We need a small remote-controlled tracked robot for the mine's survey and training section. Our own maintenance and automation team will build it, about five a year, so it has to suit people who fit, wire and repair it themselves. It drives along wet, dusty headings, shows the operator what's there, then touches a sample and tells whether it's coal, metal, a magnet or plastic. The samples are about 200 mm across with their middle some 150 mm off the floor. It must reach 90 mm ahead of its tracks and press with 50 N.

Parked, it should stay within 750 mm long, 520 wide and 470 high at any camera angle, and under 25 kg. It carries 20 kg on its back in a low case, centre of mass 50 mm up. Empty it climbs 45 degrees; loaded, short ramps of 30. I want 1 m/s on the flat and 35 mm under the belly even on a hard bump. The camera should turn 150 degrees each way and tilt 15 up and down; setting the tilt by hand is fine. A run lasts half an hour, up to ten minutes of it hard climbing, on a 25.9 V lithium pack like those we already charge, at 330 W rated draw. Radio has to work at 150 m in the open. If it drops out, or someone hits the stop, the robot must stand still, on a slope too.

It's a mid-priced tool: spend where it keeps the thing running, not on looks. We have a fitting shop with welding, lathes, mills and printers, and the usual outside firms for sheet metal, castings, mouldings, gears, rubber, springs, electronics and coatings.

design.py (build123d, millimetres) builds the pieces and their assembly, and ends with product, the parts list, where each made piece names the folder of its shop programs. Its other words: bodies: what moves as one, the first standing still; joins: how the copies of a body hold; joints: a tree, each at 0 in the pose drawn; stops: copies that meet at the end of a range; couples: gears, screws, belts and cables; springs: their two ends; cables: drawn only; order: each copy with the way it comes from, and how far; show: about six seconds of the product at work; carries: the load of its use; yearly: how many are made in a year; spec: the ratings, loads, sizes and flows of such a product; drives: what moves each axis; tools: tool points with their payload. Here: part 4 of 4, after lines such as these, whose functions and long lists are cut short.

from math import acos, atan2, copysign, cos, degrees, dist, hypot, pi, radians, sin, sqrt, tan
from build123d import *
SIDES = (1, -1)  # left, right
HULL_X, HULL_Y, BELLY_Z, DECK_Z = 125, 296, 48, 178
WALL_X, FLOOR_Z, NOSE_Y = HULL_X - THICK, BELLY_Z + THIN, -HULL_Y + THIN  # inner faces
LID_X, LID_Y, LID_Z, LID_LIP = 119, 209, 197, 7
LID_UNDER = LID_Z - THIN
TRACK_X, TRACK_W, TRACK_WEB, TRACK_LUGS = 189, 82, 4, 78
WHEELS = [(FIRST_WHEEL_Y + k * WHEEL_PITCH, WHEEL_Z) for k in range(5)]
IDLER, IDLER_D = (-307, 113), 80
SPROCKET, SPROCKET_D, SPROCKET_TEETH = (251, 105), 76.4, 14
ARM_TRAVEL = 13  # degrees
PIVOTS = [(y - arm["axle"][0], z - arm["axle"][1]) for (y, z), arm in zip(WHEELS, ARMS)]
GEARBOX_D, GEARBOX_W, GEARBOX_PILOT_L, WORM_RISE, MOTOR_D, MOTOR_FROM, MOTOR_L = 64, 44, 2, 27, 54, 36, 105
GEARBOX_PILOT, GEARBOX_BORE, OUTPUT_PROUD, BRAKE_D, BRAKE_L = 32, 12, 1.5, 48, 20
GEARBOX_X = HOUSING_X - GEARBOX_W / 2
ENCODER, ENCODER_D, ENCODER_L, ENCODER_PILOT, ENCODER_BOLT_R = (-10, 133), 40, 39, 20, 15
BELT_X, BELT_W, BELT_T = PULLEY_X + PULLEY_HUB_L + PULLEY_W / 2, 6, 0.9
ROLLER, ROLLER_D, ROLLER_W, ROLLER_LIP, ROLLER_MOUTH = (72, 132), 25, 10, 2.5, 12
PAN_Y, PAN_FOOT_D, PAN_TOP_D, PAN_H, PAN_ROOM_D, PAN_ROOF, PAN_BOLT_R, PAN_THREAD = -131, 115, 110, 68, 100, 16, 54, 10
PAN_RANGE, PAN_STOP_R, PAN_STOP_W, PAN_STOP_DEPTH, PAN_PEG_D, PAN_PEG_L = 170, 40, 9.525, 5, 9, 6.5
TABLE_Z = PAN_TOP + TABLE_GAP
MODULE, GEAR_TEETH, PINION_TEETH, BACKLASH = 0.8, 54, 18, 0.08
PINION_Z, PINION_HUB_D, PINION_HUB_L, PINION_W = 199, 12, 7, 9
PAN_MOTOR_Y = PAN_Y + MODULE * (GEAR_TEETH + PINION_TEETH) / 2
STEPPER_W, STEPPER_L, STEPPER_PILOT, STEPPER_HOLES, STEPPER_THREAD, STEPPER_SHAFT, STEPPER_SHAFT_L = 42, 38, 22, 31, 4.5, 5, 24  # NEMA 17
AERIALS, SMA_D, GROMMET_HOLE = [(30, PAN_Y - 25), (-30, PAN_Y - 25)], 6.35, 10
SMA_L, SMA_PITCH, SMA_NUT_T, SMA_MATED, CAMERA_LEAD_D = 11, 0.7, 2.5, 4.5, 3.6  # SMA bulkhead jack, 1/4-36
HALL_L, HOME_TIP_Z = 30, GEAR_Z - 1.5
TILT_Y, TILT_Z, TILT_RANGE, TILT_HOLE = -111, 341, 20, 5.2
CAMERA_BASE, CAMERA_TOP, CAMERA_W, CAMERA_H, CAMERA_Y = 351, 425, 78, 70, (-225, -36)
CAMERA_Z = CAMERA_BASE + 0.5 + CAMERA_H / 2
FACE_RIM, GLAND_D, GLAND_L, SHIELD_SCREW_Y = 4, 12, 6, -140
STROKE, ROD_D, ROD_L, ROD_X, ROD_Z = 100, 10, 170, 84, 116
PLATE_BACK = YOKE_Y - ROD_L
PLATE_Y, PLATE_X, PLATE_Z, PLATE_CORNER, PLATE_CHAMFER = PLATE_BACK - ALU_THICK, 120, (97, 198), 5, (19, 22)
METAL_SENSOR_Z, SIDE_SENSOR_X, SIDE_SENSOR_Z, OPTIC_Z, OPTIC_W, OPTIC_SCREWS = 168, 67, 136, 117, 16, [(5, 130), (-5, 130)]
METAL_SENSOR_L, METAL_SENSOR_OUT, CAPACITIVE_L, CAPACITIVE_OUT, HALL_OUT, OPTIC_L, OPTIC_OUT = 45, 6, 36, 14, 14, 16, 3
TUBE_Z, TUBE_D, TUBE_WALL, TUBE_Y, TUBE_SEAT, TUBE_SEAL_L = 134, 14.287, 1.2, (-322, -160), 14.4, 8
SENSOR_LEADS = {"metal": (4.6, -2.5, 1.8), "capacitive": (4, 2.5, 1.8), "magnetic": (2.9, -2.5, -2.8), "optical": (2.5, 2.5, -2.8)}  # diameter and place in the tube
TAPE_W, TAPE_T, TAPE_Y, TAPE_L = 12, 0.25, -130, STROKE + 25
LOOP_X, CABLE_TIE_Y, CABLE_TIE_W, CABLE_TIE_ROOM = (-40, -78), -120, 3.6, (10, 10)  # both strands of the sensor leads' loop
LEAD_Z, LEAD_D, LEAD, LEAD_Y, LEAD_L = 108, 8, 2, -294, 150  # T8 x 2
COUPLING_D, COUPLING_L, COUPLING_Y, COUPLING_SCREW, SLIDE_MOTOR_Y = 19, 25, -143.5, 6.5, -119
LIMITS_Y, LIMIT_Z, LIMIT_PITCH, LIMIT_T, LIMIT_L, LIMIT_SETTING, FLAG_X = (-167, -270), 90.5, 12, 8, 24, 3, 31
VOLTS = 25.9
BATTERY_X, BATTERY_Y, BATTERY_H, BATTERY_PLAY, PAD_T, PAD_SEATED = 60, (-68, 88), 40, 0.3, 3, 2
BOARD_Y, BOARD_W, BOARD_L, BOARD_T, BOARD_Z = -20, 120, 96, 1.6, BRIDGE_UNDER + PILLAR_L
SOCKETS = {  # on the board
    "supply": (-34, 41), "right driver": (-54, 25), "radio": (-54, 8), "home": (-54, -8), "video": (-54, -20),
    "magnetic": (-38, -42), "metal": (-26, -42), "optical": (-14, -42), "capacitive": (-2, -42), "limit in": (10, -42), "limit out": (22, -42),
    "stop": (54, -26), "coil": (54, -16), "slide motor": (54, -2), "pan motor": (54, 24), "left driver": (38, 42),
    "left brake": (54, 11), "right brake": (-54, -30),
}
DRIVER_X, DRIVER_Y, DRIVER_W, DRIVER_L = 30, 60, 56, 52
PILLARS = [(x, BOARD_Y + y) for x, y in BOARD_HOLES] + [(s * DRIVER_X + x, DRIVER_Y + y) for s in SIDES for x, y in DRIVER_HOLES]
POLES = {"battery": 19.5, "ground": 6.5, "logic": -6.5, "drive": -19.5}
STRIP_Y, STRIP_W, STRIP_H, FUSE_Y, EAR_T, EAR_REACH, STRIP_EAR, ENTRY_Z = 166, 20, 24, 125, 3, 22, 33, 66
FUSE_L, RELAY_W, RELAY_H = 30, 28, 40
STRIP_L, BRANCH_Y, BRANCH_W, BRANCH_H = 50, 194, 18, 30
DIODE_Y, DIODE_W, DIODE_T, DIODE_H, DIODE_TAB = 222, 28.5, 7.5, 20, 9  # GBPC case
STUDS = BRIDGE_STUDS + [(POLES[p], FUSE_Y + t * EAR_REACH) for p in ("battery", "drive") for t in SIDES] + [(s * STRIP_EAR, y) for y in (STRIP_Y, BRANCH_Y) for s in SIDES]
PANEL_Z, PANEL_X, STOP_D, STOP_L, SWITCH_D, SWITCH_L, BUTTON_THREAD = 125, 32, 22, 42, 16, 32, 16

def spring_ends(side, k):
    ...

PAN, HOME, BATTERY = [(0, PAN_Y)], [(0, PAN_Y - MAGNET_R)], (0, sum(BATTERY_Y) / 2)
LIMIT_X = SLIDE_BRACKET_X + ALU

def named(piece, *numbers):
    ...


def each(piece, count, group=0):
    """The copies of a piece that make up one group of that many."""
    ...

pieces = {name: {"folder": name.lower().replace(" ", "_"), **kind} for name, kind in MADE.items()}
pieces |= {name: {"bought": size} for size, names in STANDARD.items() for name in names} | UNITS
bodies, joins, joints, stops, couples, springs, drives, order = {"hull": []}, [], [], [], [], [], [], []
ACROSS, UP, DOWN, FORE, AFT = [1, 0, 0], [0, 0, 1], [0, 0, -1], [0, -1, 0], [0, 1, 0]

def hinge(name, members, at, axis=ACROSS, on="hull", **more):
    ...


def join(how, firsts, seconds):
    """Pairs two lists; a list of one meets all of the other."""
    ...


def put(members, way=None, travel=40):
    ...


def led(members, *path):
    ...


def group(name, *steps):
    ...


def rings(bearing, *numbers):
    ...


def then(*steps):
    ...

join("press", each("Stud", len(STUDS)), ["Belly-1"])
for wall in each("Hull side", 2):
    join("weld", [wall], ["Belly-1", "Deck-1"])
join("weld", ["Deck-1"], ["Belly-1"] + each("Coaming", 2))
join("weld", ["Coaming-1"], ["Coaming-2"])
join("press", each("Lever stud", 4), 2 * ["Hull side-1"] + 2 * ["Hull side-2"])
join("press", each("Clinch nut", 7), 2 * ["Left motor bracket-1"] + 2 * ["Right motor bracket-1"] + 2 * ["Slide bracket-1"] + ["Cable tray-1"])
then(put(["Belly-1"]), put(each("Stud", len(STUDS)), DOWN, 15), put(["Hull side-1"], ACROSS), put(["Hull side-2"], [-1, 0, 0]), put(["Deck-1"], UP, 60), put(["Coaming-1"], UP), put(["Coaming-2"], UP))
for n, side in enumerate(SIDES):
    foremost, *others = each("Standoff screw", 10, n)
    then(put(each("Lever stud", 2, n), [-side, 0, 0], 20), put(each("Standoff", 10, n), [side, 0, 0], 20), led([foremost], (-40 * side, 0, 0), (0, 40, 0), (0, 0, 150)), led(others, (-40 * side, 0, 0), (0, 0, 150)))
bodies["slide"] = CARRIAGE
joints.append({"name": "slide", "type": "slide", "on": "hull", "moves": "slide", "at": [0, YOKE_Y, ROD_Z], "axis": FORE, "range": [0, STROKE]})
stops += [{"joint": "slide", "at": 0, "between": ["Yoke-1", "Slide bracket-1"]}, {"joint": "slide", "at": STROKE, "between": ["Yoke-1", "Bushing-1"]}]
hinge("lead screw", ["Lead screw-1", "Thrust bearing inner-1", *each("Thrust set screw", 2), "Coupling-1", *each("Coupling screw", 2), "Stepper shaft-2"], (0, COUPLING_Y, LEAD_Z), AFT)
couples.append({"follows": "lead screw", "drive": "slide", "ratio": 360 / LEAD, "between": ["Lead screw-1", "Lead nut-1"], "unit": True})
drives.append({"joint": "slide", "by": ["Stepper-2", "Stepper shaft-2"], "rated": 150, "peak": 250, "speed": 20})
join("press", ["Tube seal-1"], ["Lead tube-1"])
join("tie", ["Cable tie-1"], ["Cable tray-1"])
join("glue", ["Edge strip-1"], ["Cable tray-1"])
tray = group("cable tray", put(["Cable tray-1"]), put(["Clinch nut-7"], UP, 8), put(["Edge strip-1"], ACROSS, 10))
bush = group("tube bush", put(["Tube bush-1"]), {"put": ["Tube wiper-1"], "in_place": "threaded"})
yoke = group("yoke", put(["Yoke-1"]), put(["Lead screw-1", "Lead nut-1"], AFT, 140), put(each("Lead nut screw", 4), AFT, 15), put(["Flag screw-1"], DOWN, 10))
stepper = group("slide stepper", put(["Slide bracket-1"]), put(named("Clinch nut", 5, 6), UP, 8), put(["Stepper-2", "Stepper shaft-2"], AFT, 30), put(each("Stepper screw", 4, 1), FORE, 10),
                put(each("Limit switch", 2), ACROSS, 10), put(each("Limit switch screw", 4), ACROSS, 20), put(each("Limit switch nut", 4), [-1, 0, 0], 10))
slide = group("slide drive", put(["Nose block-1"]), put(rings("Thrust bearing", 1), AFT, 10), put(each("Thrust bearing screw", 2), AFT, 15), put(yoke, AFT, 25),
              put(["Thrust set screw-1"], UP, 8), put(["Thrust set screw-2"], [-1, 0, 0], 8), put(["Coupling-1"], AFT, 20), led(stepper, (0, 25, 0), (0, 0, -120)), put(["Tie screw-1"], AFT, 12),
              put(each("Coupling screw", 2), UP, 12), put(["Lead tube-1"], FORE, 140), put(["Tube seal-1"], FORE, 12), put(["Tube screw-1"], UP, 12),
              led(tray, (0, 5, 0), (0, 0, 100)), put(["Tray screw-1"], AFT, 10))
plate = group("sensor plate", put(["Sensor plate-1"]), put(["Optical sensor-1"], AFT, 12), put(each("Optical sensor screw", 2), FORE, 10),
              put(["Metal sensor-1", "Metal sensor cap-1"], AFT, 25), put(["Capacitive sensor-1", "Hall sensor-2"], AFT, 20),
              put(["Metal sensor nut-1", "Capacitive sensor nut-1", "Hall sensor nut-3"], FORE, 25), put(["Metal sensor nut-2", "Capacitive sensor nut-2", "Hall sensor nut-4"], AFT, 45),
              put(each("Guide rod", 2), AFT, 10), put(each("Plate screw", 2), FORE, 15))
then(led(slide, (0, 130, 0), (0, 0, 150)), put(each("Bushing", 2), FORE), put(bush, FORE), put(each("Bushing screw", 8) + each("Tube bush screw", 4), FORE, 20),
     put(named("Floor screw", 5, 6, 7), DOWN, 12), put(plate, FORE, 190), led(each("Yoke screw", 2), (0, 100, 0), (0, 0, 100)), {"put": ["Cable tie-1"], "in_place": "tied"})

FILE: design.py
for n, (side, hand) in enumerate(zip(SIDES, ("left", "right"))):
    out, into, one = [side, 0, 0], [-side, 0, 0], lambda piece: f"{piece}-{n + 1}"
    sprocket, bracket = f"{hand} sprocket", f"{hand.title()} motor bracket-1"

    # Track drive and encoder. The worm doesn't lock: the motor's brake shuts without current and holds 6 N m or more at the sprocket, where 45 degrees with the payload asks 5.6.
    hinge(sprocket, [one("Sprocket"), one("Cross pin"), one("Drive shaft"), one("Key"), one("Gearmotor output"), one("Drive pulley"), f"Pulley screw-{2 * n + 1}", one("Drive bearing inner")], (side * TRACK_X, *SPROCKET))
    drives.append({"joint": sprocket, "by": [one("Gearmotor"), one("Gearmotor output")], "rated": 3.1, "peak": 7.5, "speed": 1715, "brake": True})
    join("press", [one("Drive bearing outer"), one("Shaft seal")], [one("Bearing housing")])
    join("press", [one("Drive bearing inner"), one("Key")], [one("Drive shaft")])
    join("press", [one("Cross pin")], [one("Sprocket")])
    hinge(f"{hand} encoder", [one("Encoder shaft"), one("Encoder pulley"), f"Pulley screw-{2 * n + 2}"], (side * BELT_X, *ENCODER))
    hinge(f"{hand} roller", [one("Tension roller"), one("Roller bearing outer"), one("Roller circlip")], (side * BELT_X, *ROLLER))
    join("press", [one("Roller bearing outer")], [one("Tension roller")])
    join("snap", [one("Roller circlip")], [one("Tension roller")])
    couples.append({"follows": f"{hand} encoder", "drive": sprocket, "between": [one("Encoder pulley"), one("Drive pulley")], "belt": one("Encoder belt")})
    couples.append({"follows": f"{hand} roller", "drive": sprocket, "between": [one("Tension roller"), one("Drive pulley")], "belt": one("Encoder belt"), "crossed": True})
    shaft = group(f"{hand} shaft", put([one("Drive shaft")]), put(rings("Drive bearing", n + 1), out, 80), put([one("Key")], UP, 10))
    drive = group(f"{hand} drive", put([one("Bearing housing")]), put([one("Shaft seal")], into), put(shaft, into, 100), put([one("Gearmotor"), one("Gearmotor output")], into, 60),
                  put(each("Gearbox screw", 3, n), out, 45), put([bracket], into, 10), put(each("Clinch nut", 2, n), UP, 8), put(each("Bracket screw", 3, n), into, 15))
    roller = group(f"{hand} roller", put([one("Tension roller")]), put(rings("Roller bearing", n + 1), out, 12), put([one("Roller circlip")], out, 6))
    then(led(drive, (-10 * side, 0, 0), (0, 0, 5), (-60 * side, 0, 0), (0, 0, 5), (0, -85, 0), (0, 0, 150)), put(each("Housing screw", 3, n), out, 16),
         led([one("Encoder"), one("Encoder shaft")], (-32 * side, 0, 0), (0, 0, 100)), put(each("Encoder screw", 3, n), out, 10),
         put([one("Drive pulley"), one("Encoder pulley")], out, 60), put(each("Pulley screw", 2, n), UP, 6),
         put([one("Tension lever")], out, 16), put(each("Lever nut", 2, n), out, 12),
         put([one("Roller post")], out, 10), put(roller, out, 10), put([one("Roller screw")], out, 20), {"put": [one("Encoder belt")], "in_place": "wound"},
         put([one("Sprocket")], out, 50), put([one("Cross pin")], UP, 45))

    # Arms and road wheels. A spring carries 19 N at its wheel as drawn, 40 N at 4 degrees with the payload, and 77 N at the stop
    # No pressing force passes a bearing's balls. The outboard bearing goes on its axle by the inner ring, to a depth stop, and then into the hub by the outer ring.
    # A flat sleeve presses both rings of the inboard bearing at once, while a stepped anvil backs the hub and the axle's end
    arms = []
    for k in range(5):
        i = 5 * n + k
        own, arm, wheel = lambda piece: f"{piece}-{i + 1}", f"{hand} arm {k + 1}", f"{hand} wheel {k + 1}"
        cheeks = each("Arm cheek", 2, 4 * n + k - 1) if k else each("Front cheek", 2, n)
        cores = [own("Pivot bush"), own("Wheel hub"), own("Spring pin")] + ([] if k else [one("Front pin")])
        hinge(arm, cheeks + cores + each("Hub circlip", 2, i) + each("Cheek screw", 2, i) + each("Wheel bearing outer", 2, i), (side * TRACK_X, *PIVOTS[k]), range=[0, ARM_TRAVEL])
        hinge(wheel, [own("Wheel axle"), *each("Wheel bearing inner", 2, i), *each("Wheel disc", 2, i), *each("Wheel washer", 2, i), own("Wheel screw"), own("Wheel nut")], (side * TRACK_X, *WHEELS[k]), on=arm)
        stops += [{"joint": arm, "at": end, "between": [cheeks[0], own("Frame spacer")]} for end in (0, ARM_TRAVEL)]
        springs.append({"copy": own("Spring"), "from": [arm, list(spring_ends(side, k)[0])], "to": ["hull", list(spring_ends(side, k)[1])]})
        couples.append({"follows": wheel, "drive": sprocket, "between": [f"Wheel disc-{2 * i + 1}", one("Sprocket")], "belt": one("Track")})
        for core in cores[:2]:
            join("press", [core], cheeks)
        join("press", each("Wheel bearing outer", 2, i), [own("Wheel hub")])
        join("snap", each("Hub circlip", 2, i), [own("Wheel hub")])
        join("press", each("Wheel bearing inner", 2, i) + each("Wheel disc", 2, i), [own("Wheel axle")])
        axle = group(f"{hand} axle {k + 1}", put([own("Wheel axle")]), put(rings("Wheel bearing", 2 * i + 1), out, 25))
        arms.append(group(arm, put(cheeks[1:]), put(cores, out, 15), put([own("Spring")], out, 15), put(cheeks[:1], out, 10), put(named("Cheek screw", 2 * i + 1), out, 10), put(named("Cheek screw", 2 * i + 2), into, 10),
                          put(named("Hub circlip", 2 * i + 1), out, 6), put(named("Hub circlip", 2 * i + 2), into, 6),
                          put(axle, out, 45), put(rings("Wheel bearing", 2 * i + 2), into, 25)))

    # It is set with the payload on, to 40 N of tension: the sprung end arms then take up the track's slack at any lighter load
    idlers = []
    for i, (which, way) in enumerate((("outer", into), ("inner", out)), 2 * n + 1):
        idler = f"{hand} {which} idler"
        hinge(idler, [f"Idler disc-{i}", f"Idler bearing outer-{i}", f"Idler circlip-{i}"], (side * TRACK_X, *IDLER))
        join("press", [f"Idler bearing outer-{i}"], [f"Idler disc-{i}"])
        join("snap", [f"Idler circlip-{i}"], [f"Idler disc-{i}"])
        couples.append({"follows": idler, "drive": sprocket, "between": [f"Idler disc-{i}", one("Sprocket")], "belt": one("Track")})
        idlers.append(group(idler, put([f"Idler disc-{i}"]), put(rings("Idler bearing", i), way, 15), put([f"Idler circlip-{i}"], way, 8)))

    wheel_parts = lambda piece, first: each(piece, 10, n)[first::2]
    # The unit is built up on the outer frame's screws, which locate every sleeve. An arm goes on drooping, its spring slack, and is swung up to take its stop spacer.
    # Drawn back flush, the frame screws still pass through both frames, so the unit goes on and off the standoffs in one piece
    unit = group(f"{hand} track unit", put([f"Track frame-{2 * n + 1}"]), put(each("Frame screw", 10, n) + each("Pivot screw", 5, n), out),
                 put(each("Frame spacer", 5, n + 2) + each("Spring anchor", 5, n), into, 35), *(put(arm, into, 45) for arm in arms), put(each("Frame spacer", 5, n), into, 35),
                 put([f"Track frame-{2 * n + 2}"], into, 25), put(each("Pivot nut", 5, n), into, 15),
                 put(wheel_parts("Wheel disc", 0), out, 20), put(wheel_parts("Wheel disc", 1), into, 20), put(wheel_parts("Wheel washer", 0), out, 5), put(wheel_parts("Wheel washer", 1), into, 5),
                 put(each("Wheel screw", 5, n), out, 70), put(each("Wheel nut", 5, n), into, 15),
                 put([one("Idler spacer")], UP, 30), put([f"Idler collar-{2 * n + 1}"], out, 10), put(idlers[0], out, 15), put([one("Idler screw")], out, 70), put([f"Idler collar-{2 * n + 2}"], into), put(idlers[1], into),
                 put([f"Idler collar-{n + 5}"], into, 20), put([one("Idler washer")], into, 15), put([one("Idler nut")], into, 15))
    then(put(unit, out, 90), {"put": [one("Track")], "in_place": "wound"})
then(put(each("Floor screw", 4), DOWN, 12))

# Electrics
join("press", each("Board pillar", len(PILLARS)), ["Battery bridge-1"])
join("glue", ["Battery pad-1"], ["Battery bridge-1"])
join("glue", each("Battery rail", 2), ["Belly-1"])
bodies["socket cap"] = ["Socket cap-1"]
joints.append({"name": "socket cap", "type": "slide", "on": "hull", "moves": "socket cap", "at": [-PANEL_X, HULL_Y, PANEL_Z], "axis": AFT, "range": [0, 10], "loose": True})
boards = group("board deck", put(["Battery bridge-1"]), put(each("Board pillar", len(PILLARS)), DOWN, 12), put(["Battery pad-1"], DOWN, 50),
               put(["Controller board-1", *each("Motor driver", 2)], UP, 10), put(each("Board screw", len(PILLARS)), UP, 10))
then(put(["Stop button-1", "Main switch-1", "Charging socket-1"], AFT, 50), led(["Stop button nut-1", "Main switch nut-1", "Socket nut-1"], (0, -110, 0), (0, 0, 100)),
     put(["Socket cap-1"], AFT, 10), led(["Diode block-1"], (0, 0, 15), (0, -60, 0), (0, 0, 150)), put(["Diode screw-1"], DOWN, 20), led(["Diode nut-1"], (0, 0, 25), (0, -60, 0), (0, 0, 150)),
     put(each("Battery rail", 2), UP, 160), put(["Main fuse-1", "Power relay-1", "Terminal strip-1", "Branch fuses-1", "Battery-1"], UP, 160), put(boards, UP, 160), put(each("Stud nut", len(STUDS)), UP, 12))

# Hangers and ribs are spot-welded under the lid, the ribs' ends TIG-welded to the hangers, and the case stop TIG-stitched on top. The lid is pressed down on its ledges, and its screws' shoulders pin it there
TILT_PARTS = ["Camera cradle-1", *each("Camera screw", 2)]
CAMERA_PARTS = ["Camera-1", "Camera shield-1", "Camera visor-1", "Camera lens-1", *each("Camera lamp", 2), "Camera light cell-1"]
hinge("pan", ["Pan shaft-1", *each("Pan bearing inner", 2), "Pan gear-1", "Gear screw-1", "Home magnet-1", "Turntable-1", "Pan peg-1", "Peg screw-1", *each("Turntable screw", 4), "Camera foot-1", "Camera grommet-1", "Pan seal-1", "Friction ring-1",
              *each("Tilt washer", 2), *each("Tilt screw", 2), *each("Tilt nut", 2)], (0, PAN_Y, TABLE_Z), UP, range=[-PAN_RANGE, PAN_RANGE])
hinge("pan rotor", ["Stepper shaft-1", "Pan pinion-1", "Pinion screw-1"], (0, PAN_MOTOR_Y, PINION_Z), UP)
hinge("tilt", TILT_PARTS + CAMERA_PARTS, (0, TILT_Y, TILT_Z), on="pan", range=[-TILT_RANGE, TILT_RANGE], holds_by=["Tilt washer-1", "Camera cradle-1"])
stops += [{"joint": "pan", "at": t * PAN_RANGE, "between": ["Pan peg-1", "Pan housing-1"]} for t in SIDES]
stops += [{"joint": "tilt", "at": t * TILT_RANGE, "between": ["Camera cradle-1", "Camera foot-1"]} for t in SIDES]
couples.append({"follows": "pan rotor", "drive": "pan", "ratio": -GEAR_TEETH / PINION_TEETH, "between": ["Pan pinion-1", "Pan gear-1"]})
drives.append({"joint": "pan", "by": ["Stepper-1", "Stepper shaft-1"], "rated": 0.6, "peak": 0.75, "speed": 90})
join("press", each("Pan bearing outer", 2) + each("Pan dowel", 2) + ["Access plug-1"], ["Pan housing-1"])
join("press", each("Pan bearing inner", 2), ["Pan shaft-1"])
join("press", ["Grommet-1", "Camera grommet-1"], ["Lid-1", "Camera foot-1"])
join("glue", ["Home magnet-1", "Pan seal-1", "Friction ring-1", "Lid gasket-1"], ["Pan gear-1", "Turntable-1", "Turntable-1", "Lid-1"])
for stiffener in each("Lid hanger", 2):
    join("weld", [stiffener], ["Lid-1"] + each("Lid rib", 2))
join("weld", each("Lid rib", 2) + ["Case stop-1"], ["Lid-1"])
join("press", each("Lid post", 4), 2 * ["Lid hanger-1"] + 2 * ["Lid hanger-2"])
hangers = [group(f"lid hanger {n + 1}", put([f"Lid hanger-{n + 1}"]), put(each("Lid post", 2, n), [-side, 0, 0], 12)) for n, side in enumerate(SIDES)]
foot = group("camera foot", put(["Camera foot-1"]), {"put": ["Camera grommet-1"], "in_place": "threaded"})
# Two pins of the nest hold the foot's holes over the turntable's while the peg is screwed tight
table = group("turntable", put(["Turntable-1"]), put(["Pan peg-1", "Pan seal-1", "Friction ring-1"], DOWN, 15), put(foot, UP, 10), put(["Peg screw-1"], UP, 20))
# The bare shaft is pressed into the upper bearing, whose inner ring stands on a tube through the empty lower seat.
# A flat sleeve then presses both rings of the lower bearing at once, while a stepped anvil backs the housing's top and the shaft's flange
head = group("pan head", put(["Pan housing-1"]), put(each("Pan dowel", 2), DOWN, 12), put(rings("Pan bearing", 1), UP, 12), put(["Pan shaft-1"], UP, 70), put(rings("Pan bearing", 2), DOWN, 65),
             put(table, UP, 15), put(each("Turntable screw", 4), UP, 20), put(["Pan gear-1"], DOWN, 60), put(["Home magnet-1"], DOWN, 15), put(["Gear screw-1"], ACROSS, 55), put(["Access plug-1"], ACROSS, 10))
camera = group("camera", put(CAMERA_PARTS), put(["Camera cradle-1"], DOWN, 10), put(each("Camera screw", 2), DOWN, 12))
lid = group("lid", put(["Lid-1"]), *(put(hanger, DOWN, 25) for hanger in hangers), put(each("Lid rib", 2), DOWN, 25), put(["Case stop-1"], UP, 10),
            put(["Lid gasket-1"], DOWN, 25), {"put": ["Grommet-1"], "in_place": "threaded"}, put(each("Handle", 2), UP, 10), put(each("Handle screw", 4), DOWN, 14),
            put(["Stepper-1", "Stepper shaft-1"], DOWN, 35), put(each("Stepper screw", 4), UP, 10), put(["Pan pinion-1"], UP, 25), put(["Pinion screw-1"], AFT, 8),
            put(["Hall sensor-1", "Video transmitter-1", "Radio module-1"], DOWN, 20), put(["Hall sensor nut-1", *each("Radio nut", 2)], UP, 12), put(each("Aerial", 2), UP, 12), put(["Hall sensor nut-2"], DOWN, 25),
            put(head, UP, 50), put(each("Pan housing screw", 4), DOWN, 14), put(each("Tilt washer", 1), ACROSS, 10), put(each("Tilt washer", 1, 1), [-1, 0, 0], 10), put(camera, UP, 20),
            put(["Tilt screw-1"], ACROSS, 14), put(["Tilt screw-2"], [-1, 0, 0], 14), put(["Tilt nut-1"], [-1, 0, 0], 10), put(["Tilt nut-2"], ACROSS, 10))
then(put(lid, UP, 60))
for n, side in enumerate(SIDES):
    then(put(each("Lid washer", 2, n), [side, 0, 0], 10), put(each("Lid screw", 2, n), [side, 0, 0], 12))
for strap in each("Case strap", 2):
    join("tie", [strap], each("Handle", 2))
then({"put": each("Case strap", 2), "in_place": "tied"})


def lead(d, colour, *runs):
    """A cable along corners, each run being a body and its corners; bends have a radius of 3.4 d."""
    corners = [(body, Vector(p)) for body, *points in runs for p in points]
    ways = [(b - a).normalized() for (_, a), (_, b) in zip(corners, corners[1:])]
    through = [(*corners[0], ways[0])]
    for (body, point), into, out in zip(corners[1:], ways, ways[1:]):
        reach = 3.4 * d * tan(radians(into.get_angle(out)) / 2)
        through += [(body, point - into * reach, into), (body, point + out * reach, out)] if reach > 0.01 else [(body, point, out)]
    through.append((*corners[-1], ways[-1]))
    return {"d": d, "finish": f"{colour} rubber", "through": [[body, [round(v, 2) for v in point], [round(v, 3) for v in way]] for body, point, way in through]}


def wire(d, colour, *corners):
    return lead(d, colour, ("hull", *corners))


def socket(name, z, shift=0):
    """Down from height z into that socket of the board."""
    x, y = SOCKETS[name]
    return (x + shift, BOARD_Y + y, z), (x + shift, BOARD_Y + y, BOARD_Z + BOARD_T)


def lid_socket(name, x, y, z):
    """A loop at height z, back along x to y and forward to that socket: the lid can be lifted to unplug it."""
    return (x, y, z), (SOCKETS[name][0], y, z), *socket(name, z)


def pole(name, y, z):
    """Up from that pole of the terminal strip to height z."""
    return (POLES[name], STRIP_Y + y, FLOOR_Z + STRIP_H), (POLES[name], STRIP_Y + y, z)


def sensor_lead(name, bend_y, *corners):
    """From a sensor across the plate's back at bend_y, through the tube, round a slack loop on the tray, under the cable tie and on to the board."""
    d, x, z = SENSOR_LEADS[name]
    z += TUBE_Z
    turn, out, back, tip, across, laid = -141 + x, LOOP_X[0] - x, LOOP_X[1] + x, -232 + x, -97 - x, z + 0.5
    bend = [(x, bend_y, z), (x, TUBE_Y[1], z), (x, turn, z), (out, turn, laid + 3 * TAPE_T), (out, TUBE_Y[1], laid)]
    loop = [(out, tip + 20, laid), (out, tip, laid), (back, tip, laid), (back, CABLE_TIE_Y, laid), (back, across, z + 4), (SOCKETS[name][0] - 6, across, z + 6), *socket(name, z + 6)]
    return lead(d, "grey", ("slide", *corners, *bend), ("hull", *loop))


# Supply rails
#   battery  25.9 V, 30 A fuse: pack, main fuse, terminal strip. All its leads are 2.5 mm2; each thinner lead leaves through a branch fuse beside the strip
#   charge   29.4 V, 2 A: capped socket, 5 A branch fuse, one diode of the diode block, battery rail; the diode keeps the socket's pin dead
#   logic    25.9 V, 1.5 A: battery rail, 3 A branch fuse, main switch, strip, 2 A board fuse
#   drive    25.9 V, 15 A, 32 A peak: battery rail, power relay, strip; both DC drivers (6.5 A each, set to 15 A peak) and, through a 5 A branch fuse, both stepper drivers (1 A each).
#            These are the loads' own ratings; the board slows the tracks to hold the pack's whole draw at 330 W, or 12.7 A.
#            With the relay open, a second diode of the block returns the motors' braking current to the pack, and a suppressor on the board guards the stepper drivers
#   12 V     1.2 A, from the board's converter: camera and video transmitter (through board relay K2), the four plate sensors, limit and home sensors, relay coils
#   5 V      0.3 A, from the board's second converter: microcontroller, stepper drivers' logic, radio module
# Stop circuit: logic rail, board relay K1 (drops when the radio link fails), stop button, then the power relay's coil and both brakes (0.3 A each).
# Opening it cuts the drive rail and shuts the brakes. A transistor on the board also shuts them whenever the robot stands, so that no motor holds a slope by current.
# Each gearmotor hangs on its DC driver by two 2.5 mm2 leads; its encoder goes to that driver, which feeds it 5 V, takes commands from the board and reports its current to it. Its brake has a two-core lead to the board.
# Each stepper hangs on an A4988 on the board. Each sensor has a three-core lead to an input of the board. The camera's lead goes to the video transmitter.
# The sensors' and the camera's leads are fed through their seals before their plugs are crimped on.
BATTERY_END, STRIP_FRONT, STRIP_BACK, PANEL_IN = BATTERY_Y[1], STRIP_Y - STRIP_W / 2, STRIP_Y + STRIP_W / 2, HULL_Y - SWITCH_L
DRIVER_END, DRIVER_ENTRY, DRIVER_SOCKET = DRIVER_Y + DRIVER_L / 2, BOARD_Z + 8, (DRIVER_Y + 5 - DRIVER_L / 2, BOARD_Z + BOARD_T + 7)
RELAY_TOP, MOTOR_TERMINALS = FLOOR_Z + RELAY_H, (SPROCKET[0] - 100, SPROCKET[1] + WORM_RISE - MOTOR_D / 2 - 4.5)
STEPPER_SOCKET, METAL_END = STEPPER_W / 2 + 5, PLATE_Y - METAL_SENSOR_OUT + METAL_SENSOR_L
BRANCH_FRONT, BRANCH_BACK, BRANCH_TOP, DIODE_TOP = BRANCH_Y - BRANCH_W / 2, BRANCH_Y + BRANCH_W / 2, FLOOR_Z + BRANCH_H, FLOOR_Z + DIODE_H
BRAKE_END, THICK_BEND, THIN_BEND = SPROCKET[0] - MOTOR_FROM - MOTOR_L - BRAKE_L, PLATE_BACK + 3.5, PLATE_BACK + 7
cables = [
    wire(3.6, "red", (POLES["battery"], BATTERY_END, ENTRY_Z), (POLES["battery"], FUSE_Y - FUSE_L / 2, ENTRY_Z)),
    wire(3.6, "red", (POLES["battery"], FUSE_Y + FUSE_L / 2, ENTRY_Z), (POLES["battery"], STRIP_FRONT, ENTRY_Z)),
    wire(3.6, "black", (POLES["ground"], BATTERY_END, ENTRY_Z), (POLES["ground"], STRIP_FRONT, ENTRY_Z)),
    wire(3.6, "red", *pole("battery", -5, 102.5), (POLES["drive"], FUSE_Y + 8, 102.5), (POLES["drive"], FUSE_Y + 8, RELAY_TOP)),
    wire(3.6, "red", (POLES["drive"], FUSE_Y + RELAY_W / 2, ENTRY_Z), (POLES["drive"], STRIP_FRONT, ENTRY_Z)),
    *(wire(3, "red", (POLES[p], STRIP_BACK, ENTRY_Z), (POLES[p], BRANCH_FRONT, ENTRY_Z)) for p in ("battery", "drive")),
    wire(2, "red", (POLES["battery"], BRANCH_BACK, ENTRY_Z), (POLES["battery"], 212, ENTRY_Z), (PANEL_X, 250, PANEL_Z - 3.5), (PANEL_X, PANEL_IN, PANEL_Z - 3.5)),
    wire(2, "orange", *pole("logic", 6, 120), (PANEL_X, 250, PANEL_Z + 3.5), (PANEL_X, PANEL_IN, PANEL_Z + 3.5)),
    *(wire(3, "red", *pole(p, 5, 90), (s * DIODE_TAB, DIODE_Y - DIODE_TAB, 90), (s * DIODE_TAB, DIODE_Y - DIODE_TAB, DIODE_TOP)) for s, p in zip(SIDES, ("battery", "drive"))),
    wire(3, "red", (DIODE_TAB, DIODE_Y + DIODE_TAB, DIODE_TOP), (DIODE_TAB, DIODE_Y + DIODE_TAB, 100), (4, BRANCH_Y + 4, 100), (4, BRANCH_Y + 4, BRANCH_TOP)),
    wire(2, "red", (-PANEL_X - 1.5, HULL_Y - 13, PANEL_Z), (-PANEL_X - 1.5, 250, PANEL_Z), (-4, BRANCH_Y, 98), (-4, BRANCH_Y, BRANCH_TOP)),
    wire(2, "black", (-PANEL_X + 1.5, HULL_Y - 13, PANEL_Z), (-PANEL_X + 1.5, 250, PANEL_Z), (POLES["ground"], BRANCH_FRONT - 2, 108), (POLES["ground"], BRANCH_FRONT - 2, ENTRY_Z), (POLES["ground"], STRIP_BACK, ENTRY_Z)),
    *(wire(3, colour, *pole(p, y, z), (x, 112, DRIVER_ENTRY), (x, DRIVER_END, DRIVER_ENTRY))
      for p, colour, y, z, x in (("drive", "red", -5, 113, -24), ("ground", "black", -5, 113, -12), ("drive", "red", 0, 122, 12), ("ground", "black", 0, 118, 24))),
    *(wire(3, colour, (s * x, DRIVER_END, DRIVER_ENTRY), (s * x, 94, DRIVER_ENTRY), (s * x, 112, MOTOR_TERMINALS[1]), (s * (x + 27), 135, MOTOR_TERMINALS[1]), (s * (x + 27), *MOTOR_TERMINALS))
      for s in SIDES for colour, x in (("red", 37), ("black", 48))),
    wire(2, "red", (POLES["drive"], BRANCH_BACK, ENTRY_Z), (POLES["drive"], 212, ENTRY_Z), (POLES["drive"], 212, 134), (SOCKETS["supply"][0] - 4, 90, 134), *socket("supply", 134, -4)),
    *(wire(2, colour, *pole(p, y, z), (SOCKETS["supply"][0] + shift, 90, z), *socket("supply", z, shift)) for p, colour, y, shift, z in (("ground", "black", 5, 0, 137), ("logic", "orange", -2, 4, 134))),
    *(wire(3, "blue", (s * GEARBOX_X, BRAKE_END, SPROCKET[1] + WORM_RISE + 7), (s * GEARBOX_X, BOARD_Y + SOCKETS[name][1], SPROCKET[1] + WORM_RISE + 7), *socket(name, SPROCKET[1] + WORM_RISE - 6))
      for s, name in zip(SIDES, ("left brake", "right brake"))),
    wire(3, "yellow", (0, HULL_Y - STOP_L, PANEL_Z), (0, 225, PANEL_Z), (0, 190, 146), (0, 85, 146), (62, 30, 146), *socket("stop", 146)),
    wire(3, "yellow", (POLES["drive"] + 3, FUSE_Y - 10, RELAY_TOP), (POLES["drive"] + 3, FUSE_Y - 10, 141), *socket("coil", 141)),
    *(wire(3.4, "grey", (s * (WALL_X - 32), ENCODER[0] + ENCODER_D / 2, ENCODER[1]), (s * (WALL_X - 32), DRIVER_SOCKET[0], ENCODER[1]), (s * (DRIVER_X + 9), DRIVER_SOCKET[0], ENCODER[1]), (s * (DRIVER_X + 9), *DRIVER_SOCKET)) for s in SIDES),
    *(wire(3, "white", (s * (DRIVER_X - 9), *DRIVER_SOCKET), (s * (DRIVER_X - 9), DRIVER_SOCKET[0], z), *socket(name, z)) for s, name, z in zip(SIDES, ("left driver", "right driver"), (130, 143))),
    wire(3, "black", (0, SLIDE_MOTOR_Y + STEPPER_L - 4.5, LEAD_Z + STEPPER_SOCKET), (0, SLIDE_MOTOR_Y + STEPPER_L - 4.5, 150), *socket("slide motor", 150)),
    wire(3, "black", (0, PAN_MOTOR_Y + STEPPER_SOCKET, LID_UNDER - STEPPER_L + 4.5), *lid_socket("pan motor", 0, 70, LID_UNDER - STEPPER_L + 4.5)),
    *(wire(2.5, "grey", (LIMIT_X + 4, y + LIMIT_L / 2, LIMIT_Z), (LIMIT_X + 4, y + 24, LIMIT_Z), (x, y + 48, LIMIT_Z), (x, -100, LIMIT_Z), (x - 8, -84, 132), *socket(name, 132))
      for y, x, name in zip(LIMITS_Y, (40, 46), ("limit in", "limit out"))),
    wire(2.5, "grey", (*HOME[0], HOME_TIP_Z - HALL_L), (*HOME[0], 160), (-34, -132, 160), *lid_socket("home", -34, 70, 160)),
    wire(2.5, "white", (*AERIALS[1], LID_UNDER - 32), (*AERIALS[1], 152), (-76, -100, 152), *lid_socket("radio", -76, 70, 152)),
    wire(2.5, "red", (AERIALS[0][0] + 6, AERIALS[0][1], LID_UNDER - 32), (AERIALS[0][0] + 6, AERIALS[0][1], 150), (36, -66, 168), *lid_socket("video", 36, 90, 168)),
    lead(CAMERA_LEAD_D, "black", ("tilt", (0, CAMERA_Y[1] + GLAND_L, CAMERA_Z), (0, -17, CAMERA_Z)), ("pan", (0, -17, 315), (0, PAN_Y, 315), (0, PAN_Y, 262)),
         ("hull", (0, PAN_Y, 200), (0, PAN_Y, 149), (AERIALS[0][0] - 6, AERIALS[0][1], 149), (AERIALS[0][0] - 6, AERIALS[0][1], LID_UNDER - 32))),
    sensor_lead("metal", THICK_BEND, (0, METAL_END, METAL_SENSOR_Z), (0, METAL_END + 16, METAL_SENSOR_Z), (-36, METAL_END + 16, METAL_SENSOR_Z), (-36, THICK_BEND, 138)),
    sensor_lead("capacitive", THICK_BEND, (SIDE_SENSOR_X, PLATE_Y - CAPACITIVE_OUT + CAPACITIVE_L, SIDE_SENSOR_Z), (SIDE_SENSOR_X, -308, SIDE_SENSOR_Z), (39, -308, SIDE_SENSOR_Z), (39, THICK_BEND, SIDE_SENSOR_Z)),
    sensor_lead("magnetic", THIN_BEND, (-SIDE_SENSOR_X, PLATE_Y - HALL_OUT + HALL_L, SIDE_SENSOR_Z), (-SIDE_SENSOR_X, -314, SIDE_SENSOR_Z), (-46, -314, 131), (-46, THIN_BEND, 131)),
    sensor_lead("optical", THIN_BEND, (OPTIC_W / 2, THIN_BEND, OPTIC_Z - 3), (26, THIN_BEND, OPTIC_Z - 3), (26, THIN_BEND, 131)),
]
ARM_NAMES = [[f"{hand} arm {k + 1}" for hand in ("left", "right")] for k in range(5)]

product = {
    "name": "Tracked survey robot",
    "yearly": 5,
    "pieces": pieces,
    "bodies": bodies,
    "joins": joins,
    "joints": joints,
    "stops": stops,
    "couples": couples,
    "springs": springs,
    "drives": drives,
    "tools": [{"on": "Lid-1", "at": [0, 0, LID_Z], "payload_kg": 20}, {"on": "Sensor plate-1", "at": [0, PLATE_Y, METAL_SENSOR_Z], "payload_kg": 0}],
    "cables": cables,
    "order": order,
    "show": [
        {"move": {"left sprocket": 360, "right sprocket": 360, "pan": -60}, "seconds": 1.2},
        {"move": {"left sprocket": 180, "right sprocket": 540, "pan": 110}, "seconds": 1.4},
        {"move": {"left sprocket": 540, "right sprocket": 900, "pan": 0, **{arm: ARM_TRAVEL - 2 for k in (0, 2, 4) for arm in ARM_NAMES[k]}}, "seconds": 1},
        {"move": {"slide": STROKE, "tilt": 15, **{arm: 0 for k in (0, 2, 4) for arm in ARM_NAMES[k]}}, "seconds": 1.6},
        {"move": {"slide": 0, "tilt": 0}, "seconds": 1.2},
    ],
    "carries": [{"on": ["Lid-1"], "newtons": 200}],
    "spec": {"size": [655, 460, 425], "grams": 18470, "volts": VOLTS, "watts": 330},
}
